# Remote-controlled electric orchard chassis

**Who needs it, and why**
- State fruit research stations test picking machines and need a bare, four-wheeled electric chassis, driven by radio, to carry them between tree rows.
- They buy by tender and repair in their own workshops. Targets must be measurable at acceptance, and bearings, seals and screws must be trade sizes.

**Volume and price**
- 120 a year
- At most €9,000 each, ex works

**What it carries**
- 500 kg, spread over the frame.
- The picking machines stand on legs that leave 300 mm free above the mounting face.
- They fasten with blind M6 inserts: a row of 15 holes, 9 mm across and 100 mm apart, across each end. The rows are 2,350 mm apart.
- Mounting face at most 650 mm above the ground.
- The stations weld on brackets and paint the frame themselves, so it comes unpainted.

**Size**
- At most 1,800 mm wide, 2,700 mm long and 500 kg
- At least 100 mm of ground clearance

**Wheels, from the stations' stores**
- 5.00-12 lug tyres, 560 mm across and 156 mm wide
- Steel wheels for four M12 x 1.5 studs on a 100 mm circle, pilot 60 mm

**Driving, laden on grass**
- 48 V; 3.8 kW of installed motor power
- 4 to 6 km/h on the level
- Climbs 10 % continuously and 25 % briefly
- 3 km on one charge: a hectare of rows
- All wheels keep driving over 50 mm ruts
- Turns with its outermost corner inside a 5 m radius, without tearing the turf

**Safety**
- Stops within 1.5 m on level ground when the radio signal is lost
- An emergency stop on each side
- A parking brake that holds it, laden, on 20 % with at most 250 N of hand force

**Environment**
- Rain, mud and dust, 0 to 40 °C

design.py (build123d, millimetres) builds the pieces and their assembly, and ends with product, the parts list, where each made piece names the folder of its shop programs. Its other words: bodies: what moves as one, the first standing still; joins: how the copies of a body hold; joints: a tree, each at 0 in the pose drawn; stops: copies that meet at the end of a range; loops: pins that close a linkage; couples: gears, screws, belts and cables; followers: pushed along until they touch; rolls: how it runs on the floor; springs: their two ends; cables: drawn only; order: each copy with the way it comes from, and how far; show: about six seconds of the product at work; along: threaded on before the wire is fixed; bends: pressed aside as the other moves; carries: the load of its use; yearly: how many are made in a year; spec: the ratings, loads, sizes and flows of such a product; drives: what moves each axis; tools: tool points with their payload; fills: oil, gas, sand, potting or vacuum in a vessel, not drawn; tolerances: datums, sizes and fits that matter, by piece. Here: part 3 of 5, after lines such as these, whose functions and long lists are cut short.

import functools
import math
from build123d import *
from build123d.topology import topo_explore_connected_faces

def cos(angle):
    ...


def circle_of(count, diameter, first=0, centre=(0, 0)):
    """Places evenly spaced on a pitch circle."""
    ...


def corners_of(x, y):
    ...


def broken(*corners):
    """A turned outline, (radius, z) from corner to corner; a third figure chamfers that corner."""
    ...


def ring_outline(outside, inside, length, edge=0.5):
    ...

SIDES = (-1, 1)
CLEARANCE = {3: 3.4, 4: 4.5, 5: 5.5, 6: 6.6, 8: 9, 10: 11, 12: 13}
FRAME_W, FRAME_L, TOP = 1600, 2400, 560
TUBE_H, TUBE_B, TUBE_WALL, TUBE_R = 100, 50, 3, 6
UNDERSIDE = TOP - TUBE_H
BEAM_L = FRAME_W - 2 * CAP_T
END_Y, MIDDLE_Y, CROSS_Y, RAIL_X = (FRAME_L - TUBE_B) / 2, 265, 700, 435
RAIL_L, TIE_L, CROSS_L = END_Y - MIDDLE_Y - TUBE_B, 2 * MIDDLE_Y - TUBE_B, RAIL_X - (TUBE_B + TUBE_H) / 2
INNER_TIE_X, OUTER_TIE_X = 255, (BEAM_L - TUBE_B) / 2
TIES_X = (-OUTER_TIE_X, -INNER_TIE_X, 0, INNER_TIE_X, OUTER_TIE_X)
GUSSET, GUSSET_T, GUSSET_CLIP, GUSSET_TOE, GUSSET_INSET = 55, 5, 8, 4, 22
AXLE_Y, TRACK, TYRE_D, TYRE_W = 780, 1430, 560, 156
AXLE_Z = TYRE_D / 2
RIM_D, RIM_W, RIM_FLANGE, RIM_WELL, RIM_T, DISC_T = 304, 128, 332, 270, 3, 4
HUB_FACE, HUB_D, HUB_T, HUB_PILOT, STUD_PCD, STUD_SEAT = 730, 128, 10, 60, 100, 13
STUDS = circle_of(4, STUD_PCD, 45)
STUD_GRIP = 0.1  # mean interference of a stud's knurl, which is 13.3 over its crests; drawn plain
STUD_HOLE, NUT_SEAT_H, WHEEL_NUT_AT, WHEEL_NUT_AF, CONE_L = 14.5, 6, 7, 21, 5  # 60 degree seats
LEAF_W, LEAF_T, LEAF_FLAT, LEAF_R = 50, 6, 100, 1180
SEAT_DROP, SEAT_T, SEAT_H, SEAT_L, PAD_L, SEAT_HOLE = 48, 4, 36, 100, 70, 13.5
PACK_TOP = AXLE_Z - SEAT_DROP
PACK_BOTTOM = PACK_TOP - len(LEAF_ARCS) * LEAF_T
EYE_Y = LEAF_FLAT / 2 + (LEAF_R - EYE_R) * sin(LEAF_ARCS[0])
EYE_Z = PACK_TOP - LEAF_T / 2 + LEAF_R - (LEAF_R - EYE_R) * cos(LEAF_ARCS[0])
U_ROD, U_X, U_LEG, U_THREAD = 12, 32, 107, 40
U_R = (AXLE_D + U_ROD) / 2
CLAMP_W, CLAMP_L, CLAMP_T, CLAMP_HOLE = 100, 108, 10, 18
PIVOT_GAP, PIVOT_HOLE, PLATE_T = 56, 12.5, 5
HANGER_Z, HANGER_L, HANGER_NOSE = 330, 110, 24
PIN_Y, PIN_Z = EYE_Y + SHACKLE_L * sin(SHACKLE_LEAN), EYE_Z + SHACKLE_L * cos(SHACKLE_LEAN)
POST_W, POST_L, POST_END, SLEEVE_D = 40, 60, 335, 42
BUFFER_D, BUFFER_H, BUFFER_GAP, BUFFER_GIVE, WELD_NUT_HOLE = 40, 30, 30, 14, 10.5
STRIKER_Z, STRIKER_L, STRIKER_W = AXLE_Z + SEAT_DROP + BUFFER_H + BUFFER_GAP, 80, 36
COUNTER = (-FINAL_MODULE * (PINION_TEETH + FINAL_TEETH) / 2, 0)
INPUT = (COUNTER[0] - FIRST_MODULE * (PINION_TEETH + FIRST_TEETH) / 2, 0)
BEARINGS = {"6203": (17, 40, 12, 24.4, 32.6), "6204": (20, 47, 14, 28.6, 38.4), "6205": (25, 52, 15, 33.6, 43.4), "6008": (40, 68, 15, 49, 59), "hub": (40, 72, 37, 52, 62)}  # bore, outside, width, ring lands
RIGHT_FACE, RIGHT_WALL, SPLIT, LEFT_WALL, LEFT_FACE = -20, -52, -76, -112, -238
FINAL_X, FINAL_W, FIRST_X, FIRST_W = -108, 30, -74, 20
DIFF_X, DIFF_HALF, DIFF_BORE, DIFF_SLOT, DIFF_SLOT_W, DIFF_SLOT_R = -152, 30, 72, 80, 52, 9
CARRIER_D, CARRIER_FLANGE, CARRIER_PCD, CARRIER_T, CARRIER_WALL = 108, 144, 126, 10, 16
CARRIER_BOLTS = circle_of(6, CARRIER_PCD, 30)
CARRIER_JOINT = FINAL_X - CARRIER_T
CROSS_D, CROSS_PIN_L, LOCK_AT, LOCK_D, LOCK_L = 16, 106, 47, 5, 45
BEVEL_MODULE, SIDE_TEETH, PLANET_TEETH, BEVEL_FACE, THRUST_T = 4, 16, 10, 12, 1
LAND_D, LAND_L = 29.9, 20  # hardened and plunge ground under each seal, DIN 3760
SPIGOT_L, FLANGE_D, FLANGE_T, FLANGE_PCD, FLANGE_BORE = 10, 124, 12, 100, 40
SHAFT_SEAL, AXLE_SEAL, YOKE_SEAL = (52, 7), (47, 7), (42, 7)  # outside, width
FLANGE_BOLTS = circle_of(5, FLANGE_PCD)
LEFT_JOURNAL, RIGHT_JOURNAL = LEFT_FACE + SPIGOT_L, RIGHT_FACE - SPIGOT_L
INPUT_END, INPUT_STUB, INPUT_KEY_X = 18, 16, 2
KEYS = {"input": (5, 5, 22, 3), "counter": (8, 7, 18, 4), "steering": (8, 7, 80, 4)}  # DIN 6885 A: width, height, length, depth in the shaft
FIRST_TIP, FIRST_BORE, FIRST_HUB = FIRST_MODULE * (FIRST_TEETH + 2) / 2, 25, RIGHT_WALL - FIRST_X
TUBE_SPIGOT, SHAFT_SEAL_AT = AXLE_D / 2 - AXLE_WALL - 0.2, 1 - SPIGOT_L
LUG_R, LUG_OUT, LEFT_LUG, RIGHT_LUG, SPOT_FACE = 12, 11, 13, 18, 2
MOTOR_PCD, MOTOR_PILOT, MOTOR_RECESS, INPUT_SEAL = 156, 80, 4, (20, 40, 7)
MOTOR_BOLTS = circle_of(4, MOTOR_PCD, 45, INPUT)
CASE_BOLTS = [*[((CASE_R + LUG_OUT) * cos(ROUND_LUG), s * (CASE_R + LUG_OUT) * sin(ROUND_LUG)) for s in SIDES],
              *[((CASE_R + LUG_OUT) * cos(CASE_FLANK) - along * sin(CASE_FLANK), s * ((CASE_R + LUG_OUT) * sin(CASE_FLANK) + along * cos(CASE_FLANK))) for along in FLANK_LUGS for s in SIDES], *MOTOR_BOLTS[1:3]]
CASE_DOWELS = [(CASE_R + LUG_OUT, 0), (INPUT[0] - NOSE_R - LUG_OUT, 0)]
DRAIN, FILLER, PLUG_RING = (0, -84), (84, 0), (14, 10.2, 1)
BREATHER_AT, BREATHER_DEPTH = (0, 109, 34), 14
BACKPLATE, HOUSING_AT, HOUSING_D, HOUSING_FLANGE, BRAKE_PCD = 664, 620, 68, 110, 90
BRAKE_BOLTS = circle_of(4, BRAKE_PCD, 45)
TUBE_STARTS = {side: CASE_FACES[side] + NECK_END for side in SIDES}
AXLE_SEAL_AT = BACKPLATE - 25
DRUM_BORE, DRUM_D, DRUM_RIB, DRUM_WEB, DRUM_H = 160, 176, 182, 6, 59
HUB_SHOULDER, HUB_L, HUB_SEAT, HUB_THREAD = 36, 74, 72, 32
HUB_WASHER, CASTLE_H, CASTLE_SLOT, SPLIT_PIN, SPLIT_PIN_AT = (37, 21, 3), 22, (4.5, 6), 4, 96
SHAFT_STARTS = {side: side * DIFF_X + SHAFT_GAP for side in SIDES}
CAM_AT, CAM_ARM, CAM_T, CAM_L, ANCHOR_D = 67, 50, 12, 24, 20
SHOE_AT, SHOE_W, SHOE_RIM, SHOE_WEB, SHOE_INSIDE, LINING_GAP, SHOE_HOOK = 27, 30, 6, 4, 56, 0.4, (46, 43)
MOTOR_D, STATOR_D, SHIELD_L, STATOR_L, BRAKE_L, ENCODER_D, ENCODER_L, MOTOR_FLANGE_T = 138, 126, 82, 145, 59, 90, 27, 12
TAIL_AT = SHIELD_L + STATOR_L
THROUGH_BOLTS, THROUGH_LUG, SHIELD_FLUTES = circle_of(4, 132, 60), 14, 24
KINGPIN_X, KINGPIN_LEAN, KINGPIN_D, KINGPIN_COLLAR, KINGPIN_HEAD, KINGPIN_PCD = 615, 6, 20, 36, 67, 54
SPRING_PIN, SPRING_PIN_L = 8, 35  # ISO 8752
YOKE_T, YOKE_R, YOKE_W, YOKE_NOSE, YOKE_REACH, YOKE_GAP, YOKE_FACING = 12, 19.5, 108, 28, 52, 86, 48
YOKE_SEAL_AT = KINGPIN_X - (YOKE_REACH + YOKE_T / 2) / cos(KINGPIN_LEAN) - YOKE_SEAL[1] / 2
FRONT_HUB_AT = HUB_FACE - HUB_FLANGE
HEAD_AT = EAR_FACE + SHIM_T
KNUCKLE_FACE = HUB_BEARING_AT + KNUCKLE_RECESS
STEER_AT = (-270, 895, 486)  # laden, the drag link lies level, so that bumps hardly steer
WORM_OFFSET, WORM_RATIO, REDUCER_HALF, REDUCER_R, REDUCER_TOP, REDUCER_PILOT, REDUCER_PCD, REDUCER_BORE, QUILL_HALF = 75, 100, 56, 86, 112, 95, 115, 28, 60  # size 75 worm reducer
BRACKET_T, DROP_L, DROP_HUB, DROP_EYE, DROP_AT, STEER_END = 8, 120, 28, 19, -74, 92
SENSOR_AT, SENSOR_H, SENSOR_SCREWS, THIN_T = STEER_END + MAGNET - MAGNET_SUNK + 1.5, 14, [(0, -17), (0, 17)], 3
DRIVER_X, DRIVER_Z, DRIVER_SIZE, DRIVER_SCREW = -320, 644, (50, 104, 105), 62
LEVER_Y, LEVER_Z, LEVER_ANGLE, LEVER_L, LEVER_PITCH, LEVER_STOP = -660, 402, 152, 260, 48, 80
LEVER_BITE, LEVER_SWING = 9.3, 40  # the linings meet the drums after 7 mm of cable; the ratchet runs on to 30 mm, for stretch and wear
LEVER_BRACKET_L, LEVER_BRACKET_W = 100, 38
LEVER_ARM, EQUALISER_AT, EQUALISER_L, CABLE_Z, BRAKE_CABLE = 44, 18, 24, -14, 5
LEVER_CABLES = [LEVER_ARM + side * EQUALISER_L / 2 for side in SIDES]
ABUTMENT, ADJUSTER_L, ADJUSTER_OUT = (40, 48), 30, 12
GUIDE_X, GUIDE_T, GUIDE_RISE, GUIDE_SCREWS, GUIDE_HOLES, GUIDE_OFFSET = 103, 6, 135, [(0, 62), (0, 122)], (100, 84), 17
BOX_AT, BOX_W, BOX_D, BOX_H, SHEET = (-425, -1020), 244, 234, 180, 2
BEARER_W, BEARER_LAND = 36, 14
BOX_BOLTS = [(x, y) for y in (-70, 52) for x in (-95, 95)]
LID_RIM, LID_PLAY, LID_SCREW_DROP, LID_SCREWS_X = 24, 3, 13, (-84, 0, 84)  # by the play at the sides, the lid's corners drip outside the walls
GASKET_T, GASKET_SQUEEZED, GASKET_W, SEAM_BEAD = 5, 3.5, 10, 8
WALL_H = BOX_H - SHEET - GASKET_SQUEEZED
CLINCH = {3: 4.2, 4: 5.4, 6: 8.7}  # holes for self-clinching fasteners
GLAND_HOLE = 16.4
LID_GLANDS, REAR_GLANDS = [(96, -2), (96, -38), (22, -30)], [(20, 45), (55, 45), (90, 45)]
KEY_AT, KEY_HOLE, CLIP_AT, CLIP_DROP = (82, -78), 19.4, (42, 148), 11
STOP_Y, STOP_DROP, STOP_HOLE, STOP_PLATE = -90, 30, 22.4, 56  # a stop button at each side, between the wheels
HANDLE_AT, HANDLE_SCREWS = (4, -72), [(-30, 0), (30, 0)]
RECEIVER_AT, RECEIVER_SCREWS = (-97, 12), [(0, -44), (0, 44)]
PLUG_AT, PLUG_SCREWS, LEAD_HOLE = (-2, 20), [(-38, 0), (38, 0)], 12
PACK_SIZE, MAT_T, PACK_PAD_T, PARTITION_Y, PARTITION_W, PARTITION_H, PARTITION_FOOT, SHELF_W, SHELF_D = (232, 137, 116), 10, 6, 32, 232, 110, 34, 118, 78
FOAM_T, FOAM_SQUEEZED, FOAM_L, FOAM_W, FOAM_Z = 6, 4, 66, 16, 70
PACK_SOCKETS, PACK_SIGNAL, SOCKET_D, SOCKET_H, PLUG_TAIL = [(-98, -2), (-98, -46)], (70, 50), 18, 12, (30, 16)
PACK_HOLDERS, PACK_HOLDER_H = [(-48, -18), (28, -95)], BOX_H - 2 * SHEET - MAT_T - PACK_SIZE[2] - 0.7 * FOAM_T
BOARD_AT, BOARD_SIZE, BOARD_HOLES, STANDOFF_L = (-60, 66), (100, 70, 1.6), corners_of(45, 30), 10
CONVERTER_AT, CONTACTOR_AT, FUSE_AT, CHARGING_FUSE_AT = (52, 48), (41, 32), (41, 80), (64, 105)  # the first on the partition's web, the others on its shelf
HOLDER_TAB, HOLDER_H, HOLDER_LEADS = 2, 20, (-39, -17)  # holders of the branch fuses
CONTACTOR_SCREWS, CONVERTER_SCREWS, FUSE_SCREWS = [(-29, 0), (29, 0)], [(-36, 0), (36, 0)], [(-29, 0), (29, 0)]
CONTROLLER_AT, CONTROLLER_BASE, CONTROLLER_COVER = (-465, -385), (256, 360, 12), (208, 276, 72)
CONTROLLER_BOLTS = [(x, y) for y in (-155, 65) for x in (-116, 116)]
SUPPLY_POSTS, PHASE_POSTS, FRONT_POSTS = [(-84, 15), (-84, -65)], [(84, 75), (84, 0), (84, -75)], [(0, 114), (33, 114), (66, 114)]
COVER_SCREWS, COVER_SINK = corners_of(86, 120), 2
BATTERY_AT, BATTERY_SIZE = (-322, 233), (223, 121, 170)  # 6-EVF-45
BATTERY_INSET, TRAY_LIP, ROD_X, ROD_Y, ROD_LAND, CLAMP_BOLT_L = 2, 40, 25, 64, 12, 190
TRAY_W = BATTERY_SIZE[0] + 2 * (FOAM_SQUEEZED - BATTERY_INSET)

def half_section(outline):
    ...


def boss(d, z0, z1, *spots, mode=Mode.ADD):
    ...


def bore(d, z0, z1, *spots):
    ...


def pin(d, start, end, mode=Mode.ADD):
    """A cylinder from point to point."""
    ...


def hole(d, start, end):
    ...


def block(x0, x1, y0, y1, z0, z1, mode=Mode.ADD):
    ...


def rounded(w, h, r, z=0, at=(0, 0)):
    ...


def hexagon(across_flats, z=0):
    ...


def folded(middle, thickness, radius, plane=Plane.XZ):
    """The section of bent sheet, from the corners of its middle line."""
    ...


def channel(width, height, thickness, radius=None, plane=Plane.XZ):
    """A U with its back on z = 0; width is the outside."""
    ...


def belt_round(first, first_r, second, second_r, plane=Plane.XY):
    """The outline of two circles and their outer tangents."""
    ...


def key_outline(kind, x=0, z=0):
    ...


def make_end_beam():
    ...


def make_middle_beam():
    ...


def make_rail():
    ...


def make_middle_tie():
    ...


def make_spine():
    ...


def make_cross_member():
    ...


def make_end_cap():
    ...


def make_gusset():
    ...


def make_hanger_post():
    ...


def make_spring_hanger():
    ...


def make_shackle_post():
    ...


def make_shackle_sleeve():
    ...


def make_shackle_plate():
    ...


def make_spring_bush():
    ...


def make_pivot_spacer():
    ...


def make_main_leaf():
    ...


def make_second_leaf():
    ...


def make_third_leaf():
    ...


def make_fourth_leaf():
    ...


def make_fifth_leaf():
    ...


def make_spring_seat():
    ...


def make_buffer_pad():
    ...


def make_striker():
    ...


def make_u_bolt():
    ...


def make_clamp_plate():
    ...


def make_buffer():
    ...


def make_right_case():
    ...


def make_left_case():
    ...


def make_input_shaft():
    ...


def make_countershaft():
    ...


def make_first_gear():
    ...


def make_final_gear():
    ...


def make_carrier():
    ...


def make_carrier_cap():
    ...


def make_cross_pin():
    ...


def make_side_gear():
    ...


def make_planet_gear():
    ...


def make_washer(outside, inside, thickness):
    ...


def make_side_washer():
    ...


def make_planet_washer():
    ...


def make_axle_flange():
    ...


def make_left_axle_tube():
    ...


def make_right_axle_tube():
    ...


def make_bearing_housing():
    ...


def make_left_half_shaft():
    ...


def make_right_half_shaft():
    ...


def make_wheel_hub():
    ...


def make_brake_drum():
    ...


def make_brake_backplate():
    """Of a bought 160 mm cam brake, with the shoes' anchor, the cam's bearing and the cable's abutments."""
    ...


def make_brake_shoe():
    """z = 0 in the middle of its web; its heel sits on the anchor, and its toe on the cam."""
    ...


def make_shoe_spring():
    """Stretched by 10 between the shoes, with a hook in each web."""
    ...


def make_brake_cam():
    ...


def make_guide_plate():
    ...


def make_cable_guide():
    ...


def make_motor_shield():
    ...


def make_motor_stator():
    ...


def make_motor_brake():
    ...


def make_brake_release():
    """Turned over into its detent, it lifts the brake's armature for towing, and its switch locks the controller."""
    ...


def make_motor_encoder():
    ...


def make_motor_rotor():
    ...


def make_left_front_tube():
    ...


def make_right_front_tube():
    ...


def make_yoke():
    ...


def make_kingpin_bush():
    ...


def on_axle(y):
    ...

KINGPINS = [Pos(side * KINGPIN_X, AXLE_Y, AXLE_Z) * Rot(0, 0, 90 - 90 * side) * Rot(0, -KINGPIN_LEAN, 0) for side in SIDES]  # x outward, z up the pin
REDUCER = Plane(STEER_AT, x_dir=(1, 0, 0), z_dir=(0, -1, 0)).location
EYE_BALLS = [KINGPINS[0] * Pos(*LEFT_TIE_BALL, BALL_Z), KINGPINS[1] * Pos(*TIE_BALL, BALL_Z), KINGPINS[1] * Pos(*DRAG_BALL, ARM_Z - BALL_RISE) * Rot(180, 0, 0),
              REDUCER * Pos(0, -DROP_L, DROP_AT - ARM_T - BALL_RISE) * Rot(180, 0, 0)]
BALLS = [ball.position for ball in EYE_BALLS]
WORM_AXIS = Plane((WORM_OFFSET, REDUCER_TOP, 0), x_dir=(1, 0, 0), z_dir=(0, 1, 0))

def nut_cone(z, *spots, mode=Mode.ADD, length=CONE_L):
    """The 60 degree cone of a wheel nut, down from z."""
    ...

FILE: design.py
def make_wheel():
    seat, well, face = RIM_D / 2, RIM_WELL / 2, HUB_FACE - TRACK / 2
    rim = [(well, 20), (seat, 38), (seat, RIM_W / 2), (RIM_FLANGE / 2 - 4, RIM_W / 2), (RIM_FLANGE / 2, RIM_W / 2 + 5), (RIM_FLANGE / 2, RIM_W / 2 + 9), (RIM_FLANGE / 2 - 6, RIM_W / 2 + RIM_T),
           (seat - RIM_T, RIM_W / 2 + RIM_T), (seat - RIM_T, 39), (well - RIM_T, 21)]
    with BuildPart() as wheel:
        revolve(half_section([*rim, *[(r, -z) for r, z in rim[::-1]]]), Axis.Z)
        revolve(half_section([(HUB_PILOT / 2, face), (70, face), (84, face + 14), (96, face + 14), (well - 6, 6), (well - 6, -10), (well - 2, -10), (well - 2, 9), (98, face + 18), (82, face + 18), (68, face + DISC_T), (HUB_PILOT / 2, face + DISC_T)]), Axis.Z)
        boss(28, face, face + NUT_SEAT_H, *STUDS)
        bore(STUD_HOLE, face, face + NUT_SEAT_H, *STUDS)
        nut_cone(face + WHEEL_NUT_AT, *STUDS, mode=Mode.SUBTRACT, length=NUT_SEAT_H)
        bore(22, 0, 50, *circle_of(8, 226, 22.5))
        pin(9, (seat - 9, 0, 29), (seat - 32, 0, 56))
    return wheel.part


def make_wheel_stud():
    knurl = (STUD_SEAT + STUD_GRIP) / 2
    with BuildPart() as stud:
        revolve(half_section(broken((0, -4), (9, -4, 1), (9, 0), (knurl, 0), (knurl, 8.5), (6, 9.5), (6, 38, 0.6), (0, 38))), Axis.Z)
    return stud.part


def make_wheel_nut():
    with BuildPart() as nut:
        chamfered_hexagon(WHEEL_NUT_AF, 12)
        nut_cone(0)
        bore(12, -CONE_L, 12)
    return nut.part


# Parking lever, bought, under its welded bracket

LEVER_BOLTS = circle_of(2, LEVER_PITCH, 90 - LEVER_ANGLE)


def make_lever_bracket():
    with BuildPart() as bracket:
        extrude(channel(LEVER_BRACKET_L, UNDERSIDE - LEVER_Z, BRACKET_T, 1.25 * BRACKET_T), LEVER_BRACKET_W / 2, both=True)
        bore(6, 0, BRACKET_T, *circle_of(2, LEVER_PITCH))
    return bracket.part


def make_lever_base():
    stops = [(LEVER_STOP, 14), tuple(Vector(LEVER_STOP, -14).rotate(Axis.Z, -LEVER_SWING))[:2]]
    with BuildPart() as base:
        boss(62, -4, 0)
        for stop in stops:
            extrude(belt_round((0, 0), 28, stop, 10), -4)
        boss(8, -16, 0, *stops)
        boss(12, -17, 0)
        boss(20, -20, -16.4)
        block(LEVER_ARM - EQUALISER_L, LEVER_ARM + EQUALISER_L, 0, ABUTMENT[1], -4, 0)
        block(LEVER_ARM - EQUALISER_L, LEVER_ARM + EQUALISER_L, *ABUTMENT, CABLE_Z - 10, 0)
        for x in LEVER_CABLES:
            hole(10, *[(x, y, CABLE_Z) for y in ABUTMENT])
        bore(CLEARANCE[6], -4, 0, *LEVER_BOLTS)
    return base.part


def make_lever():
    with BuildPart() as lever:
        boss(28, -16.2, -4.2)
        block(0, 100, -10, 10, -16.2, -4.2)
        extrude(belt_round((LEVER_ARM, 0), 10, (LEVER_ARM, EQUALISER_AT), 7, Plane.XY.offset(-4.2)), -6)
        boss(6, -4.2, CABLE_Z - 3, (LEVER_ARM, EQUALISER_AT))
        boss(10, CABLE_Z - 3, CABLE_Z - 5, (LEVER_ARM, EQUALISER_AT))
        pin(20, (88, 0, -14.5), (LEVER_L - 90, 0, -14.5))
        pin(24, (LEVER_L - 90, 0, -14.5), (LEVER_L, 0, -14.5))
        pin(10, (LEVER_L, 0, -14.5), (LEVER_L + 8, 0, -14.5))
        bore(12.1, -17, -4)
    return lever.part


def make_equaliser():
    with BuildPart() as equaliser:
        extrude(rounded(EQUALISER_L + 12, 12, 3), 3, both=True)
        bore(6, -3, 3)
    return equaliser.part


def make_cable_adjuster():
    with BuildPart() as adjuster:
        chamfered_hexagon(13, 8)
        shank(10, ADJUSTER_L)
        bore(BRAKE_CABLE + 0.5, -ADJUSTER_L, 8)
    return adjuster.part


# Power box and what it holds

def make_bearer(pitch, hole_d, thickness):
    with BuildPart() as bearer:
        extrude(rounded(pitch + 2 * BEARER_LAND, BEARER_W, 5), thickness)
        bore(hole_d, 0, thickness, *circle_of(2, pitch))
    return bearer.part


def make_box_bearer():
    return make_bearer(2 * BOX_BOLTS[1][0], CLEARANCE[6], PLATE_T)


def make_controller_bearer():
    return make_bearer(2 * CONTROLLER_BOLTS[1][0], 6, BRACKET_T)


def tray(width, depth, height):
    """A floor with four walls folded up."""
    extrude(channel(width, height, SHEET), depth / 2 - 2 * SHEET, both=True)
    extrude(channel(depth, height, SHEET, plane=Plane.YZ), width / 2 - 2 * SHEET, both=True)


def make_power_box():
    """A bead of sealer closes each upright seam and the relief at its foot."""
    x, y = BOX_W / 2, BOX_D / 2
    with BuildPart() as box:
        tray(BOX_W, BOX_D, WALL_H)
        for side in SIDES:
            block(-x, x, side * y, side * (y - SHEET), 3 * SHEET, WALL_H)
            block(side * x, side * (x - SHEET), SHEET + 0.7 - y, y - SHEET - 0.7, 3 * SHEET, WALL_H)
        for screw in LID_SCREWS_X:
            hole(CLINCH[4], (screw, -BOX_D, BOX_H - LID_SCREW_DROP), (screw, BOX_D, BOX_H - LID_SCREW_DROP))
        for across, up in REAR_GLANDS:
            hole(GLAND_HOLE, (across, 0, up), (across, BOX_D, up))
        hole(CLEARANCE[4], (0, *CLIP_AT), (BOX_W, *CLIP_AT))
        bore(CLINCH[6], 0, SHEET, *BOX_BOLTS[:2])
        bore(CLEARANCE[6], 0, SHEET, *BOX_BOLTS[2:])
    return box.part


def shifted(at, spots):
    return [(at[0] + x, at[1] + y) for x, y in spots]


LID_SCREWS = [*shifted(HANDLE_AT, HANDLE_SCREWS), *shifted(RECEIVER_AT, RECEIVER_SCREWS), *shifted(PLUG_AT, PLUG_SCREWS)]
WEB_SCREWS, SHELF_SCREWS = shifted(CONVERTER_AT, CONVERTER_SCREWS), [*shifted(CONTACTOR_AT, CONTACTOR_SCREWS), *shifted(FUSE_AT, FUSE_SCREWS)]
SHELF_TOP = Plane((0, PARTITION_H, 0), x_dir=(0, 0, 1), z_dir=(0, 1, 0))
STANDOFFS = shifted(BOARD_AT, BOARD_HOLES)


def make_lid():
    """Its top face is z = 0, and its rim hangs over the box to shed rain."""
    with BuildPart() as lid:
        tray(BOX_W + 2 * (SHEET + LID_PLAY), BOX_D + 2 * SHEET, LID_RIM)
        mirror(about=Plane.XY, mode=Mode.REPLACE)
        for screw in LID_SCREWS_X:
            hole(CLEARANCE[4], (screw, -BOX_D, -LID_SCREW_DROP), (screw, BOX_D, -LID_SCREW_DROP))
        bore(GLAND_HOLE, 0, -SHEET, *LID_GLANDS)
        bore(KEY_HOLE, 0, -SHEET, KEY_AT)
        bore(LEAD_HOLE, 0, -SHEET, RECEIVER_AT, PLUG_AT)
        bore(CLINCH[4], 0, -SHEET, *LID_SCREWS)
    return lid.part


def make_lid_gasket():
    """Closed-cell foam, squeezed by the walls' edges."""
    with BuildPart() as gasket:
        extrude(rounded(BOX_W + SHEET, BOX_D, 1), GASKET_T)
        extrude(rounded(BOX_W + SHEET - 2 * GASKET_W, BOX_D - 2 * GASKET_W, 5), GASKET_T, mode=Mode.SUBTRACT)
    return gasket.part


def make_seam_bead():
    with BuildPart() as bead:
        with BuildSketch():
            Polygon((0, 0), (SEAM_BEAD, 0), (0, SEAM_BEAD), align=None)
        extrude(amount=WALL_H - SHEET)
        fillet([edge for edge in bead.edges().group_by(Axis.Z)[0] if edge.length < SEAM_BEAD + 1], SHEET)
    return bead.part


def make_pack_holder():
    """Welded under the lid, it presses a foam pad on the pack."""
    with BuildPart() as holder:
        extrude(channel(FOAM_L + 4 * SHEET, PACK_HOLDER_H, SHEET), FOAM_W / 2 + SHEET, both=True)
    return holder.part

def make_partition():
    """Its foot is bolted down; its web carries board and converter, and its shelf the fuses and the contactor, with their studs upward."""
    half = SHEET / 2
    with BuildPart() as partition:
        extrude(folded([(half, PARTITION_FOOT), (half, half), (PARTITION_H - half, half), (PARTITION_H - half, SHELF_D)], SHEET, SHEET, Plane.YZ), PARTITION_W / 2, both=True)
        block(-PARTITION_W, PARTITION_W / 2 - SHELF_W, PARTITION_H - 3 * SHEET, PARTITION_H, 0, SHELF_D, Mode.SUBTRACT)
        bore(CLINCH[4], 0, SHEET, *WEB_SCREWS)
        bore(CLINCH[3], 0, SHEET, *STANDOFFS)
        with Locations(SHELF_TOP):
            bore(CLINCH[4], 0, -SHEET, *SHELF_SCREWS)
            bore(CLINCH[6], 0, -SHEET, CHARGING_FUSE_AT)
        for x, y in BOX_BOLTS[2:]:
            hole(CLINCH[6], (x, 0, y - PARTITION_Y), (x, SHEET, y - PARTITION_Y))
    return partition.part


PACK_Y = PARTITION_Y - PACK_PAD_T - PACK_SIZE[1] / 2


def make_pack_mat():
    with BuildPart() as mat:
        extrude(rounded(PACK_SIZE[0] - 6, PACK_SIZE[1] - 4, 5), MAT_T)
        bore(16, 0, MAT_T, *shifted((0, -PACK_Y), BOX_BOLTS[:2]))
    return mat.part


def make_pack_pad():
    """It keeps the pack off the partition's nuts."""
    with BuildPart() as pad:
        extrude(rounded(PARTITION_W - 4, PARTITION_H - 16, 5, at=(0, PARTITION_H / 2)), PACK_PAD_T)
        bore(12, 0, PACK_PAD_T, *WEB_SCREWS)
    return pad.part


def make_foam_pad():
    """Squeezed by a third, it takes up a battery's play."""
    with BuildPart() as pad:
        extrude(rounded(FOAM_L, FOAM_W, 5), FOAM_T)
    return pad.part


def make_pack():
    """On its top are two touch-proof sockets, the socket of its on-off input, and a lifting strap."""
    top = PACK_SIZE[2]
    with BuildPart() as pack:
        extrude(rounded(*PACK_SIZE[:2], 6), top)
        fillet(pack.edges().group_by(Axis.Z)[-1], 3)
        boss(SOCKET_D, top, top + SOCKET_H, *PACK_SOCKETS)
        extrude(rounded(12, 12, 2, top, PACK_SIGNAL), 8)
        extrude(folded([(-62, top), (-48, top), (-36, top + 7), (36, top + 7), (48, top), (62, top)], 2, 4, Plane.XZ.offset(6)), 10, both=True)
    return pack.part


def make_pack_plug():
    """z = 0 on the pack; its lead leaves along x."""
    reach, height = PLUG_TAIL
    with BuildPart() as plug:
        revolve(half_section(broken((0, 0), (13, 0), (13, 26, 2), (0, 26))), Axis.Z)
        pin(16, (0, 0, height), (reach, 0, height))
        bore(SOCKET_D, 0, SOCKET_H)
    return plug.part


def footed(foot, body, screws, posts=(), post_h=12):
    """A bought unit with two screw holes in its foot and studs on its top."""
    extrude(rounded(*foot, 4), 4)
    extrude(rounded(*body[:2], 3), body[2])
    bore(CLEARANCE[4], 0, 4, *screws)
    if posts:
        boss(8, body[2], body[2] + post_h, *posts)


CONTACTOR_POSTS, FUSE_POSTS = [(-15, 10), (15, 10)], [(-15, 0), (15, 0)]


def make_contactor():
    with BuildPart() as contactor:
        footed((70, 36), (44, 64, 42), CONTACTOR_SCREWS, CONTACTOR_POSTS)
    return contactor.part


def make_converter():
    with BuildPart() as converter:
        footed((84, 44), (60, 44, 22), CONVERTER_SCREWS)
        with Locations((0, 0, 22)):
            with GridLocations(0, 8, 1, 5):
                Box(60, 4, 8, mode=Mode.SUBTRACT)
    return converter.part


def make_fuse():
    with BuildPart() as fuse:
        footed((70, 24), (46, 24, 34), FUSE_SCREWS, FUSE_POSTS, 20)
    return fuse.part


def make_fuse_holder():
    """A sealed blade fuse holder, with the hole of its tab at the origin."""
    with BuildPart() as holder:
        extrude(rounded(16, 28, 4, at=(0, -6)), HOLDER_TAB)
        extrude(rounded(16, 36, 3, at=(0, sum(HOLDER_LEADS) / 2)), HOLDER_H)
        bore(CLEARANCE[6], 0, HOLDER_TAB)
    return holder.part


def make_receiver():
    with BuildPart() as receiver:
        footed((24, 100), (36, 72, 26), RECEIVER_SCREWS)
    return receiver.part


def make_charging_plug():
    with BuildPart() as plug:
        footed((88, 24), (62, 38, 20), PLUG_SCREWS)
        for x in (-14, 14):
            block(x - 9, x + 9, 5, 20, 6, 16, Mode.SUBTRACT)
    return plug.part


def make_handle():
    with BuildPart() as handle:
        extrude(rounded(96, 22, 4), 4)
        with BuildSketch(Plane.XY.offset(1)):
            with Locations((0, -12)):
                RectangleRounded(96, 40, 10)
                RectangleRounded(80, 26, 4, mode=Mode.SUBTRACT)
        extrude(amount=8)
        bore(CLEARANCE[4], 0, 4, *HANDLE_SCREWS)
        bore(12, 4, 9, *HANDLE_SCREWS)
    return handle.part


def make_key_switch():
    with BuildPart() as switch:
        boss(19, -24, 0)
        boss(25, 0, 5)
        extrude(Plane.XZ * rounded(20, 24, 6, -1.2, (0, 16)), 2.4)
    return switch.part


def make_cable_clip():
    """z = 0 on the wall; the leads pass along x."""
    with BuildPart() as clip:
        block(-5, 5, -CLIP_DROP, 5, 0, 1.5)
        pin(10, (-5, -CLIP_DROP, 5), (5, -CLIP_DROP, 5))
        hole(7, (-5, -CLIP_DROP, 5), (5, -CLIP_DROP, 5))
        bore(CLEARANCE[4], 0, 1.5)
    return clip.part


def make_stop_plate():
    """The button's axis is z; its upper edge is welded under the outer tie."""
    with BuildPart() as plate:
        with BuildSketch() as outline:
            with Locations((0, STOP_DROP - STOP_PLATE / 2)):
                Rectangle(STOP_PLATE, STOP_PLATE)
            fillet(outline.vertices().group_by(Axis.Y)[0], 16)
            Circle(STOP_HOLE / 2, mode=Mode.SUBTRACT)
        extrude(amount=THIN_T)
    return plate.part


def make_stop_button():
    with BuildPart() as button:
        revolve(half_section(broken((0, -34), (11, -34), (11, 0), (15, 0), (15, 8), (10, 8), (10, 14), (20, 14), (20, 25, 5), (0, 25))), Axis.Z)
    return button.part


def make_gland():
    with BuildPart() as gland:
        revolve(half_section(broken((0, -8), (8, -8), (8, 0), (7.6, 0), (7.6, 5.5), (10.6, 5.5), (10.6, 25, 3), (0, 25))), Axis.Z)
        extrude(hexagon(19), 3.5)
        bore(9.5, -8, 25)
    return gland.part


def make_control_board():
    with BuildPart() as board:
        extrude(rounded(*BOARD_SIZE[:2], 3), BOARD_SIZE[2])
        bore(3.2, 0, BOARD_SIZE[2], *BOARD_HOLES)
    return board.part


# Traction controller and control battery

def make_controller_base():
    with BuildPart() as base:
        extrude(rounded(*CONTROLLER_BASE[:2], 8), CONTROLLER_BASE[2])
        bore(CLEARANCE[6], 0, CONTROLLER_BASE[2], *CONTROLLER_BOLTS)
    return base.part


def make_controller():
    width, length, height = CONTROLLER_COVER
    with BuildPart() as cover:
        extrude(rounded(width, length, 14), height, taper=3)
        fillet(cover.edges().group_by(Axis.Z)[-1], 5)
        extrude(rounded(56, 84, 4, height, (36, -30)), 1)
        block(width / 2 - 10, width / 2 + 4, -128, -84, 26, 50)
        bore(11, height - COVER_SINK, height, *COVER_SCREWS)
        bore(4, height - COVER_SINK - 10, height, *COVER_SCREWS)
        boss(24, height - 1, height + 6, *SUPPLY_POSTS, *PHASE_POSTS, *FRONT_POSTS)
    return cover.part


def make_terminal():
    with BuildPart() as terminal:
        extrude(hexagon(16), 8)
        boss(8, 8, 16)
    return terminal.part


def make_battery_tray():
    with BuildPart() as holder:
        extrude(channel(TRAY_W + 2 * PLATE_T, TRAY_LIP, PLATE_T, 1.2 * PLATE_T), ROD_Y + ROD_LAND, both=True)
        bore(CLEARANCE[6], 0, PLATE_T, (ROD_X, -ROD_Y), (ROD_X, ROD_Y))
    return holder.part


BATTERY_POSTS = [(-88, 34), (88, 34)]
VENT_COVER, VENT_COVER_AT = (190, 40), (0, -18)


def make_battery():
    length, width, height = BATTERY_SIZE
    with BuildPart() as battery:
        extrude(rounded(length - 2 * BATTERY_INSET, width - 2 * BATTERY_INSET, 8), height - 22)
        fillet(battery.edges().group_by(Axis.Z)[0], 6.5)
        extrude(rounded(length, width, 9, height - 22), 22)
        fillet(battery.edges().group_by(Axis.Z)[-1], 2)
        boss(14, height, height + 9, *BATTERY_POSTS)
        with BuildSketch(Plane.XY.offset(height)):
            with Locations(VENT_COVER_AT):
                RectangleRounded(VENT_COVER[0] + 3, VENT_COVER[1] + 3, 5.5)
                RectangleRounded(*VENT_COVER, 4, mode=Mode.SUBTRACT)
        extrude(amount=-1.5, mode=Mode.SUBTRACT)
    return battery.part


def make_battery_clamp():
    with BuildPart() as clamp:
        extrude(rounded(20, 2 * (ROD_Y + ROD_LAND), 5), PLATE_T)
        bore(CLEARANCE[6], 0, PLATE_T, (0, -ROD_Y), (0, ROD_Y))
    return clamp.part


# Standard parts

HEXAGONS = {4: (7, 2.8, 3.2), 6: (10, 4, 5.2), 8: (13, 5.3, 6.8), 10: (16, 6.4, 8.4), 12: (18, 7.5, 10.8), 16: (24, 10, 14.8), 20: (30, 12.5, 18)}  # across flats, head, nut


def shank(d, length):
    revolve(half_section(broken((0, -length), (d / 2, -length, min(0.6, 0.12 * d)), (d / 2, 0), (0, 0))), Axis.Z)


def chamfered_hexagon(across_flats, height):
    corner = across_flats / 2 / cos(30)
    edge = 0.8 * (corner - across_flats / 2)
    extrude(hexagon(across_flats), height)
    revolve(half_section([(0, 0), (across_flats / 2, 0), (corner + 0.1, edge), (corner + 0.1, height - edge), (across_flats / 2, height), (0, height)]), Axis.Z, mode=Mode.INTERSECT)


def make_hexagon_bolt(d, length):
    with BuildPart() as bolt:
        chamfered_hexagon(*HEXAGONS[d][:2])
        shank(d, length)
    return bolt.part


def make_cap_screw(d, length):
    head, key = {4: (7, 3), 5: (8.5, 4), 6: (10, 5), 8: (13, 6), 10: (16, 8)}[d]
    with BuildPart() as screw:
        revolve(half_section(broken((0, 0), (head / 2, 0), (head / 2, d, 0.1 * d), (0, d))), Axis.Z)
        shank(d, length)
        extrude(hexagon(key, d), -0.55 * d, mode=Mode.SUBTRACT)
    return screw.part


def make_pan_screw(d, length):
    head, height = {3: (5.6, 2.4), 4: (8, 3.1)}[d]
    with BuildPart() as screw:
        revolve(half_section([(0, 0), (head / 2, 0), (head / 2, 0.45 * height), (0.3 * head, height), (0, height)]), Axis.Z)
        shank(d, length)
        for x, y in ((d / 2, 0.4), (0.4, d / 2)):
            block(-x, x, -y, y, 0.4 * height, height, Mode.SUBTRACT)
    return screw.part


def make_nut(d, height=None, across_flats=None, collar=0):
    across_flats, height = across_flats or HEXAGONS[d][0], height or HEXAGONS[d][2]
    with BuildPart() as nut:
        chamfered_hexagon(across_flats, height)
        if collar:
            revolve(half_section([(0, height), (0.47 * across_flats, height), (0.4 * across_flats, height + collar), (0, height + collar)]), Axis.Z)
        bore(d, 0, height + collar)
    return nut.part


def make_lock_nut(d):
    return make_nut(d, collar=0.3 * d)


def make_castle_nut():
    width, depth = CASTLE_SLOT
    with BuildPart() as nut:
        chamfered_hexagon(HEXAGONS[20][0], CASTLE_H - depth)
        boss(28, CASTLE_H - depth, CASTLE_H)
        bore(20, 0, CASTLE_H)
        with Locations((0, 0, CASTLE_H)):
            with PolarLocations(12, 6, 30):
                Box(10, width, 2 * depth, mode=Mode.SUBTRACT)
    return nut.part


def make_split_pin():
    """Along y, with its eye on one side of the nut and its legs bent apart on the other."""
    with BuildPart() as split_pin:
        pin(SPLIT_PIN - 0.3, (0, -16, 0), (0, 15.5, 0))
        boss(7.4, -1.5, 1.5, (0, 17.4))
        bore(3.7, -2, 2, (0, 17.4))
        block(-7, 7, -16, -14.2, -1.5, 1.5)
    return split_pin.part


def make_clinch_nut(d, body, height):
    with BuildPart() as nut:
        boss(body, 0, height)
        boss(CLINCH[d], -0.9, 0)
        bore(d, -0.9, height)
    return nut.part


def make_weld_nut():
    with BuildPart() as nut:
        extrude(hexagon(14), 5.6)
        boss(WELD_NUT_HOLE - 0.1, -0.9, 0)
        bore(8, -0.9, 5.6)
    return nut.part


def make_spring_pin():
    """As it sits in its hole, with its slot closed."""
    with BuildPart() as spring_pin:
        revolve(half_section(ring_outline(SPRING_PIN, SPRING_PIN - 3, SPRING_PIN_L)), Axis.Z)
    return spring_pin.part


def make_dowel(d, length, edge=None):
    edge = edge or d / 10
    with BuildPart() as dowel:
        revolve(half_section(broken((0, 0), (d / 2, 0, edge), (d / 2, length, edge), (0, length))), Axis.Z)
    return dowel.part


def make_key(kind):
    """Its underside on x = 0."""
    with BuildPart() as key:
        extrude(key_outline(kind), KEYS[kind][1])
    return key.part


def ball_track(name, play=0):
    inside, outside, width, _, _ = BEARINGS[name]
    with BuildSketch(Plane.XZ) as track:
        with Locations(((inside + outside) / 4, width / 2)):
            Circle(0.15 * (outside - inside) + play)
    return track.sketch


def make_inner_ring(name):
    inside, _, width, land, _ = BEARINGS[name]
    with BuildPart() as ring:
        revolve(half_section(broken((inside / 2, 0, 0.5), (land / 2, 0), (land / 2, width), (inside / 2, width, 0.5))), Axis.Z)
        revolve(ball_track(name, 0.05), Axis.Z, mode=Mode.SUBTRACT)
    return ring.part


def make_outer_ring(name):
    """With the balls and shields, which run close to the inner ring."""
    _, outside, width, inner_land, land = BEARINGS[name]
    with BuildPart() as ring:
        revolve(half_section(broken((land / 2, 0), (outside / 2, 0, 0.5), (outside / 2, width, 0.5), (land / 2, width), (land / 2, width - 0.5), (inner_land / 2 + 0.1, width - 0.5), (inner_land / 2 + 0.1, 0.5), (land / 2, 0.5))), Axis.Z)
        revolve(ball_track(name), Axis.Z)
    return ring.part


def make_lip_seal(inside, outside, width):
    with BuildPart() as seal:
        revolve(half_section([(outside / 2, 0), (outside / 2, width), (inside / 2 + 1, width), (inside / 2, 2), (inside / 2, 1), (inside / 2 + 2, 1), (inside / 2 + 2.5, width - 2), (outside / 2 - 2, width - 2), (outside / 2 - 2, 0)]), Axis.Z)
    return seal.part


def make_nipple(d, across_flats, length, height):
    """A grease nipple or a breather."""
    with BuildPart() as nipple:
        extrude(hexagon(across_flats), 4)
        revolve(half_section(broken((0, 4), (d / 3, 4), (d / 3, height - 6), (0.6 * d, height - 6, 1), (0.6 * d, height, 1.5), (0, height))), Axis.Z)
        shank(d, length)
        bore(2, -length, height - 2)
    return nipple.part


# Places

FLIP = Rot(180, 0, 0)
CORNERS = corners_of(1, 1)  # rear left, rear right, front left, front right


def frame_at(origin, z_dir, x_dir):
    return Plane(origin, x_dir=x_dir, z_dir=z_dir).location


def up(z):
    return Pos(0, 0, z)


def at(base, spots, z=0, turn=Location()):
    return [base * Pos(x, y, z) * turn for x, y in spots]


def placed(piece, places):
    return [place * piece for place in places]


def upright_across(y):
    return frame_at((0, y, TOP - TUBE_H / 2), (1, 0, 0), (0, 1, 0))


def upright_along(x, y):
    return frame_at((x, y, TOP - TUBE_H / 2), (0, 1, 0), (-1, 0, 0))


BAY_Y = (END_Y + MIDDLE_Y) / 2
BEAMS = {"End beam-1": -END_Y, "End beam-2": END_Y, "Middle beam-1": -MIDDLE_Y, "Middle beam-2": MIDDLE_Y}


def gusset_corners():
    """Each inside corner of the frame: its point, the ways of its two legs, whether both tubes stand upright, and the tubes."""
    half, flat = TUBE_B / 2, TUBE_H / 2
    for k, (sx, sy) in enumerate(CORNERS):
        end, middle, rail, spine, cross = f"End beam-{k // 2 + 1}", f"Middle beam-{k // 2 + 1}", f"Rail-{k + 1}", f"Spine-{k // 2 + 1}", f"Cross member-{k + 1}"
        for beam, y, way in ((end, sy * (END_Y - half), -sy), (middle, sy * (MIDDLE_Y + half), sy)):
            yield (sx * flat, y), (sx, way), False, (beam, spine)
            for side in SIDES:
                yield (sx * RAIL_X + side * half, y), (side, way), True, (beam, rail)
        for way in SIDES:
            yield (sx * flat, sy * CROSS_Y + way * flat), (sx, way), False, (cross, spine)
            yield (sx * (RAIL_X - half), sy * CROSS_Y + way * flat), (-sx, way), False, (cross, rail)
    for k, x in enumerate(TIES_X):
        for side, sy in CORNERS:
            if abs(x + side) < OUTER_TIE_X:
                yield (x + side * half, sy * (MIDDLE_Y - half)), (side, -sy), True, (f"Middle beam-{(sy + 3) // 2}", f"Middle tie-{k + 1}")


UPPER_GUSSETS = [(Pos(*point, TOP - GUSSET_INSET - GUSSET_T) * Rot(0, 0, math.degrees(math.atan2(ways[1], ways[0])) - 45), tubes) for point, ways, _, tubes in gusset_corners()]
LOWER_GUSSETS = [(up(2 * GUSSET_INSET + GUSSET_T - TUBE_H) * place, tubes) for (place, tubes), corner in zip(UPPER_GUSSETS, gusset_corners()) if corner[2]]
GUSSETS = UPPER_GUSSETS + LOWER_GUSSETS

SPRINGS = [Pos(sx * RAIL_X, sy * AXLE_Y) * Rot(0, 0, 90 - 90 * sy) for sx, sy in CORNERS]  # y toward the frame's end
PIVOTS = [frame_at((sx * RAIL_X, sy * (AXLE_Y + y), z), (-sx, 0, 0), (0, sy, 0)) for sx, sy in CORNERS for y, z in ((-EYE_Y, EYE_Z), (EYE_Y, EYE_Z), (PIN_Y, PIN_Z))]  # z inward
SHACKLES = [frame_at((eye.position + top.position) / 2, eye.z_axis.direction, top.position - eye.position) for eye, top in zip(PIVOTS[1::3], PIVOTS[2::3])]
AXLES = on_axle(-AXLE_Y), on_axle(AXLE_Y)


def twice(*places):
    """The same places on the rear and on the front axle."""
    return [axle * place for axle in AXLES for place in places]


OUTWARD = [Rot(0, 180, 0), Location()]
WHEEL_ENDS = twice(*OUTWARD)
REAR_ENDS, FRONT_ENDS = WHEEL_ENDS[:2], WHEEL_ENDS[2:]
WHEELS = twice(*[up(side * TRACK / 2) for side in SIDES])
CASE, COUNTER_AXIS, INPUT_AXIS, DIFF = up(SPLIT), Pos(*COUNTER), Pos(*INPUT), up(DIFF_X)
MOTORS = twice(INPUT_AXIS * up(RIGHT_FACE))
AXLE_FLANGES = twice(up(LEFT_FACE) * FLIP, up(RIGHT_FACE))
PLANETS = twice(*[DIFF * Rot(0, 90 * side, 0) for side in SIDES])
SIDE_GEARS = twice(*[DIFF * turn for turn in OUTWARD])
GEAR_BEARINGS = twice(COUNTER_AXIS * up(LEFT_WALL - 14), COUNTER_AXIS * up(RIGHT_WALL), INPUT_AXIS * up(RIGHT_WALL))
CARRIER_BEARINGS = twice(up(LEFT_JOURNAL), up(RIGHT_JOURNAL - 15))
HUB_PLACES = [end * up(start) for end, start in zip(WHEEL_ENDS, (BACKPLATE, BACKPLATE, FRONT_HUB_AT, FRONT_HUB_AT))]
BRAKE_MIDDLES = [end * up(BACKPLATE + SHOE_AT) for end in REAR_ENDS]
SHOES = [middle * turn for middle in BRAKE_MIDDLES for turn in OUTWARD]
SHOE_SPRINGS = [middle * Pos(0, side * SHOE_HOOK[1]) for middle in BRAKE_MIDDLES for side in SIDES]
JOINT_CENTRES = [end * up(KINGPIN_X) for end in FRONT_ENDS]
KINGPIN_ENDS = [king * turn for king in KINGPINS for turn in (FLIP, Location())]  # z away from the axle
KNUCKLES = [frame_at((side * KNUCKLE_FACE, AXLE_Y, AXLE_Z), (-side, 0, 0), (0, 0, 1)) for side in SIDES]
PIN_SEATS = {side: [king * up(side * HEAD_AT) * (FLIP if side > 0 else Location()) for king in KINGPINS] for side in SIDES}  # z toward the axle
GUIDE = AXLES[0] * up(GUIDE_X)
SERVO = REDUCER * WORM_AXIS.location
DRIVER = REDUCER * Pos(DRIVER_X - STEER_AT[0], DRIVER_Z - STEER_AT[2], -REDUCER_HALF)
LEVER = Pos(RAIL_X, LEVER_Y, LEVER_Z) * Rot(0, 0, LEVER_ANGLE)
ADJUSTERS = [LEVER * frame_at((x, ABUTMENT[1], CABLE_Z), (0, 1, 0), (1, 0, 0)) for x in LEVER_CABLES]
BOX = Pos(*BOX_AT, TOP + PLATE_T)
LID, PARTITION = BOX * up(BOX_H), BOX * frame_at((0, PARTITION_Y, SHEET), (0, 1, 0), (-1, 0, 0))
GEAR_PLATE, SHELF = PARTITION * up(SHEET), PARTITION * SHELF_TOP.location
PACK = BOX * Pos(0, PACK_Y, SHEET + MAT_T)
WALL_PADS = [*[BOX * frame_at((side * (BOX_W / 2 - SHEET), PACK_Y, FOAM_Z), (-side, 0, 0), (0, 1, 0)) for side in SIDES], BOX * frame_at((0, SHEET - BOX_D / 2, FOAM_Z), (0, 1, 0), (1, 0, 0))]
LID_HOLDERS = at(LID, PACK_HOLDERS, -SHEET - PACK_HOLDER_H)
PACK_PLUGS = [PACK * Pos(*socket, PACK_SIZE[2]) * Rot(0, 0, turn) for socket, turn in zip(PACK_SOCKETS, (90, 0))]
SEAM_BEADS = [BOX * Pos(sx * (BOX_W / 2 - SHEET), sy * (BOX_D / 2 - SHEET), SHEET) * Rot(0, 0, math.degrees(math.atan2(sy, sx)) + 135) for sx, sy in CORNERS]
CLIP = BOX * frame_at((BOX_W / 2 - SHEET, *CLIP_AT), (-1, 0, 0), (0, -1, 0))
STOPS = [frame_at((side * OUTER_TIE_X, STOP_Y, UNDERSIDE - STOP_DROP), (side, 0, 0), (0, side, 0)) for side in SIDES]
GLANDS = [*at(LID, LID_GLANDS), *[BOX * frame_at((x, BOX_D / 2, z), (0, 1, 0), (1, 0, 0)) for x, z in REAR_GLANDS]]
LID_FIXINGS = [BOX * frame_at((x, side * (BOX_D / 2 + SHEET), BOX_H - LID_SCREW_DROP), (0, side, 0), (1, 0, 0)) for side in SIDES for x in LID_SCREWS_X]
CONTROLLER = Pos(*CONTROLLER_AT, TOP + BRACKET_T)
TERMINALS = at(CONTROLLER, SUPPLY_POSTS + PHASE_POSTS + FRONT_POSTS, CONTROLLER_BASE[2] + CONTROLLER_COVER[2] + 6)
TRAY = Pos(*BATTERY_AT, TOP)
TRAY_RODS = [(ROD_X, side * ROD_Y) for side in SIDES]
TRAY_PADS = [TRAY * frame_at((side * TRAY_W / 2, 0, TRAY_LIP - FOAM_W / 2 - 1), (-side, 0, 0), (0, 1, 0)) for side in SIDES]
CLAMP_TOP = BATTERY_SIZE[2] + 2 * PLATE_T
STEERING_FUSE = CONTROLLER * Pos(*CONTROLLER_BOLTS[2], CONTROLLER_BASE[2])
BATTERY_FUSE = TRAY * Pos(*TRAY_RODS[1], CLAMP_TOP)
CHARGING_FUSE = SHELF * Pos(*CHARGING_FUSE_AT) * Rot(0, 0, -90)


def rod_eye(k):
    """Its x runs along the rod, its z as near to its bolt's as may be."""
    way, bolt = (BALLS[k ^ 1] - BALLS[k]).normalized(), EYE_BALLS[k].z_axis.direction
    return frame_at(BALLS[k], bolt - way * bolt.dot(way), way)


ROD_EYES = [rod_eye(k) for k in range(4)]
ROD_AXES = [eye * Rot(0, 90, 0) for eye in ROD_EYES]  # z along the rod

if __name__ == "__main__":
    assembly = Compound(children=[
        *placed(make_end_beam(), [upright_across(side * END_Y) for side in SIDES]),  # End beam
        *placed(make_middle_beam(), [upright_across(side * MIDDLE_Y) for side in SIDES]),  # Middle beam
        *placed(make_rail(), [upright_along(sx * RAIL_X, sy * BAY_Y) for sx, sy in CORNERS]),  # Rail
        *placed(make_middle_tie(), [upright_along(x, 0) for x in TIES_X]),  # Middle tie
        *placed(make_spine(), [frame_at((0, side * BAY_Y, TOP - TUBE_B / 2), (0, 1, 0), (0, 0, 1)) for side in SIDES]),  # Spine
        *placed(make_cross_member(), [frame_at((sx * (TUBE_H + CROSS_L) / 2, sy * CROSS_Y, TOP - TUBE_B / 2), (1, 0, 0), (0, 0, 1)) for sx, sy in CORNERS]),  # Cross member
        *placed(make_end_cap(), [upright_across(y) * turn * up(BEAM_L / 2) for y in BEAMS.values() for turn in OUTWARD]),  # End cap
        *placed(make_gusset(), [place for place, _ in GUSSETS]),  # Gusset
        *placed(make_hanger_post(), [spring * Pos(0, -EYE_Y, HANGER_Z) for spring in SPRINGS]),  # Hanger post
        *placed(make_spring_hanger(), [spring * Pos(0, -EYE_Y, HANGER_Z) * FLIP for spring in SPRINGS]),  # Spring hanger
        *placed(make_shackle_post(), [spring * Pos(0, PIN_Y, POST_END) for spring in SPRINGS]),  # Shackle post
        *placed(make_shackle_sleeve(), [pivot * up(-LEAF_W / 2) for pivot in PIVOTS[2::3]]),  # Shackle sleeve
        *placed(make_striker(), [spring * up(STRIKER_Z) * Rot(0, 0, 90) for spring in SPRINGS]),  # Striker
        *placed(make_shackle_plate(), [shackle * up(z) for shackle in SHACKLES for z in (PIVOT_GAP / 2, -PIVOT_GAP / 2 - PLATE_T)]),  # Shackle plate
        *placed(make_spring_bush(), [pivot * turn * up(LEAF_W / 2) for pivot in PIVOTS for turn in (Location(), FLIP)]),  # Spring bush
        *placed(make_pivot_spacer(), [pivot * up(-PIVOT_GAP / 2) for pivot in PIVOTS]),  # Pivot spacer
        *placed(make_hexagon_bolt(12, 90), [pivot * up(PIVOT_GAP / 2 + PLATE_T) for pivot in PIVOTS]),  # Pivot bolt
        *placed(make_lock_nut(12), [pivot * FLIP * up(PIVOT_GAP / 2 + PLATE_T) for pivot in PIVOTS]),  # Pivot nut
        *placed(make_main_leaf(), [spring * up(PACK_TOP - 0.5 * LEAF_T) for spring in SPRINGS]),  # Main leaf
        *placed(make_second_leaf(), [spring * up(PACK_TOP - 1.5 * LEAF_T) for spring in SPRINGS]),  # Second leaf
        *placed(make_third_leaf(), [spring * up(PACK_TOP - 2.5 * LEAF_T) for spring in SPRINGS]),  # Third leaf
        *placed(make_fourth_leaf(), [spring * up(PACK_TOP - 3.5 * LEAF_T) for spring in SPRINGS]),  # Fourth leaf
        *placed(make_fifth_leaf(), [spring * up(PACK_TOP - 4.5 * LEAF_T) for spring in SPRINGS]),  # Fifth leaf
        *placed(make_cap_screw(8, 40), [spring * up(PACK_TOP) for spring in SPRINGS]),  # Centre bolt
        *placed(make_nut(8), [spring * up(PACK_BOTTOM) * FLIP for spring in SPRINGS]),  # Centre nut
        *placed(make_spring_seat(), [spring * up(PACK_TOP) for spring in SPRINGS]),  # Spring seat
        *placed(make_buffer_pad(), [spring * up(AXLE_Z + SEAT_DROP) * FLIP for spring in SPRINGS]),  # Buffer pad
        *placed(make_weld_nut(), [spring * up(AXLE_Z + SEAT_DROP - SEAT_T) * FLIP for spring in SPRINGS]),  # Buffer nut
        *placed(make_buffer(), [spring * up(AXLE_Z + SEAT_DROP) for spring in SPRINGS]),  # Buffer
        *placed(make_u_bolt(), [spring * Pos(side * U_X, 0, AXLE_Z) for spring in SPRINGS for side in SIDES]),  # U-bolt
        *placed(make_clamp_plate(), [spring * up(PACK_BOTTOM - CLAMP_T) for spring in SPRINGS]),  # Clamp plate
        *placed(make_lock_nut(12), [spring * Pos(side * U_X, way * U_R, PACK_BOTTOM - CLAMP_T) * FLIP for spring in SPRINGS for side in SIDES for way in SIDES]),  # U-bolt nut
        *placed(make_left_case(), twice(CASE)),  # Left case
        *placed(make_right_case(), twice(CASE)),  # Right case
        *placed(make_dowel(8, 24), twice(*at(CASE, CASE_DOWELS, -10))),  # Case dowel
        *placed(make_cap_screw(8, 25), twice(*at(CASE, CASE_BOLTS, SPOT_FACE - LEFT_LUG, FLIP))),  # Case screw
        *placed(make_washer(*PLUG_RING), twice(*at(up(RIGHT_FACE), [DRAIN, FILLER]))),  # Plug ring
        *placed(make_hexagon_bolt(10, 12), twice(*at(up(RIGHT_FACE + PLUG_RING[2]), [DRAIN, FILLER]))),  # Oil plug
        *placed(make_nipple(8, 12, 10, 22), twice(CASE * frame_at(BREATHER_AT, (0, 1, 0), (1, 0, 0)))),  # Breather
        *placed(make_input_shaft(), twice(INPUT_AXIS)),  # Input shaft
        *placed(make_key("input"), twice(INPUT_AXIS * Pos(INPUT_STUB / 2 - KEYS["input"][3], 0, INPUT_KEY_X))),  # Input key
        *placed(make_lip_seal(*INPUT_SEAL), twice(INPUT_AXIS * up(RIGHT_FACE - MOTOR_RECESS - 1 - INPUT_SEAL[2]))),  # Input seal
        *placed(make_inner_ring("6203"), twice(INPUT_AXIS * up(LEFT_WALL - 12))),  # Input bearing inner
        *placed(make_outer_ring("6203"), twice(INPUT_AXIS * up(LEFT_WALL - 12))),  # Input bearing outer
        *placed(make_inner_ring("6204"), GEAR_BEARINGS),  # Gear bearing inner
        *placed(make_outer_ring("6204"), GEAR_BEARINGS),  # Gear bearing outer
        *placed(make_countershaft(), twice(COUNTER_AXIS)),  # Countershaft
        *placed(make_key("counter"), twice(COUNTER_AXIS * Pos(FIRST_BORE / 2 - KEYS["counter"][3], 0, FIRST_X + FIRST_HUB / 2))),  # Counter key
        *placed(make_first_gear(), twice(COUNTER_AXIS * up(FIRST_X))),  # First gear
        *placed(make_final_gear(), twice(up(FINAL_X))),  # Final gear
        *placed(make_carrier(), AXLES),  # Carrier
        *placed(make_carrier_cap(), AXLES),  # Carrier cap

        *placed(make_cap_screw(8, 30), twice(*at(up(CARRIER_JOINT - CARRIER_T), CARRIER_BOLTS, 0, FLIP))),  # Carrier screw
        *placed(make_inner_ring("6008"), CARRIER_BEARINGS),  # Carrier bearing inner
        *placed(make_outer_ring("6008"), CARRIER_BEARINGS),  # Carrier bearing outer
        *placed(make_cross_pin(), [planet * Rot(0, 0, 180) for planet in PLANETS[1::2]]),  # Cross pin
        *placed(make_dowel(LOCK_D, LOCK_L), twice(Pos(LOCK_AT, 0, CARRIER_JOINT - LOCK_L - 0.5))),  # Lock pin
        *placed(make_planet_gear(), PLANETS),  # Planet gear
        *placed(make_planet_washer(), [planet * up(DIFF_SLOT / 2 - THRUST_T) for planet in PLANETS]),  # Planet washer
        *placed(make_side_gear(), SIDE_GEARS),  # Side gear
        *placed(make_side_washer(), [gear * up(DIFF_HALF - THRUST_T) for gear in SIDE_GEARS]),  # Side washer
        *placed(make_axle_flange(), AXLE_FLANGES),  # Axle flange
        *placed(make_cap_screw(10, 30), [screw for flange in AXLE_FLANGES for screw in at(flange, FLANGE_BOLTS, FLANGE_T)]),  # Flange screw
        *placed(make_motor_shield(), MOTORS),  # Motor shield
        *placed(make_motor_stator(), MOTORS),  # Motor stator
        *placed(make_motor_brake(), MOTORS),  # Motor brake
        *placed(make_motor_encoder(), MOTORS),  # Motor encoder
        *placed(make_brake_release(), MOTORS),  # Brake release
        *placed(make_cap_screw(5, BRAKE_L + STATOR_L + 16), [bolt for motor in MOTORS for bolt in at(motor, THROUGH_BOLTS, TAIL_AT + BRAKE_L)]),  # Motor through bolt
        *placed(make_motor_rotor(), MOTORS),  # Motor rotor
        *placed(make_cap_screw(8, 25), twice(*at(up(RIGHT_FACE + MOTOR_FLANGE_T), MOTOR_BOLTS))),  # Motor screw
        REAR_ENDS[0] * up(TUBE_STARTS[-1]) * make_left_axle_tube(),  # Left axle tube-1
        REAR_ENDS[1] * up(TUBE_STARTS[1]) * make_right_axle_tube(),  # Right axle tube-1
        *placed(make_bearing_housing(), [end * up(HOUSING_AT) for end in REAR_ENDS]),  # Bearing housing
        *placed(make_lip_seal(LAND_D, *AXLE_SEAL), [end * up(AXLE_SEAL_AT) for end in REAR_ENDS]),  # Axle seal
        REAR_ENDS[0] * up(SHAFT_STARTS[-1]) * make_left_half_shaft(),  # Left half shaft-1
        REAR_ENDS[1] * up(SHAFT_STARTS[1]) * make_right_half_shaft(),  # Right half shaft-1
        *placed(make_inner_ring("6205"), [end * up(BACKPLATE - 15) for end in REAR_ENDS]),  # Wheel bearing inner
        *placed(make_outer_ring("6205"), [end * up(BACKPLATE - 15) for end in REAR_ENDS]),  # Wheel bearing outer
        *placed(make_brake_backplate(), [end * up(BACKPLATE) for end in REAR_ENDS]),  # Brake backplate
        *placed(make_brake_cam(), [end * Pos(0, CAM_AT, BACKPLATE) for end in REAR_ENDS]),  # Brake cam
        *placed(make_brake_shoe(), SHOES),  # Brake shoe
        *placed(make_shoe_spring(), SHOE_SPRINGS),  # Shoe spring
        *placed(make_cap_screw(8, 12), [screw for end in REAR_ENDS for screw in at(end, BRAKE_BOLTS, BACKPLATE + 3)]),  # Brake screw
        *placed(make_brake_drum(), [end * up(HUB_FACE - DRUM_H) for end in REAR_ENDS]),  # Brake drum
        GUIDE * make_guide_plate(),  # Guide plate-1
        GUIDE * up(GUIDE_T) * make_cable_guide(),  # Cable guide-1
        *placed(make_cap_screw(6, 10), at(GUIDE, GUIDE_SCREWS, GUIDE_T + 4)),  # Guide screw
        *placed(make_wheel_hub(), HUB_PLACES),  # Wheel hub
        *placed(make_washer(*HUB_WASHER), [hub * up(HUB_L) for hub in HUB_PLACES]),  # Hub washer
        *placed(make_castle_nut(), [hub * up(HUB_L + HUB_WASHER[2]) for hub in HUB_PLACES]),  # Hub nut
        *placed(make_split_pin(), [hub * up(SPLIT_PIN_AT) for hub in HUB_PLACES]),  # Split pin
        FRONT_ENDS[0] * up(TUBE_STARTS[-1]) * make_left_front_tube(),  # Left front tube-1
        FRONT_ENDS[1] * up(TUBE_STARTS[1]) * make_right_front_tube(),  # Right front tube-1
        *placed(make_lip_seal(LAND_D, *SHAFT_SEAL), [flange * up(SHAFT_SEAL_AT) for flange in AXLE_FLANGES[2:]]),  # Shaft seal
        *placed(make_lip_seal(LAND_D, *YOKE_SEAL), [end * up(YOKE_SEAL_AT + YOKE_SEAL[1]) * FLIP for end in FRONT_ENDS]),  # Yoke seal
        *placed(make_yoke(), [king * frame_at((-YOKE_REACH - YOKE_T, 0, 0), (1, 0, 0), (0, 0, 1)) for king in KINGPINS]),  # Yoke
        *placed(make_kingpin_bush(), [end * up(YOKE_GAP / 2) for end in KINGPIN_ENDS]),  # Kingpin bush
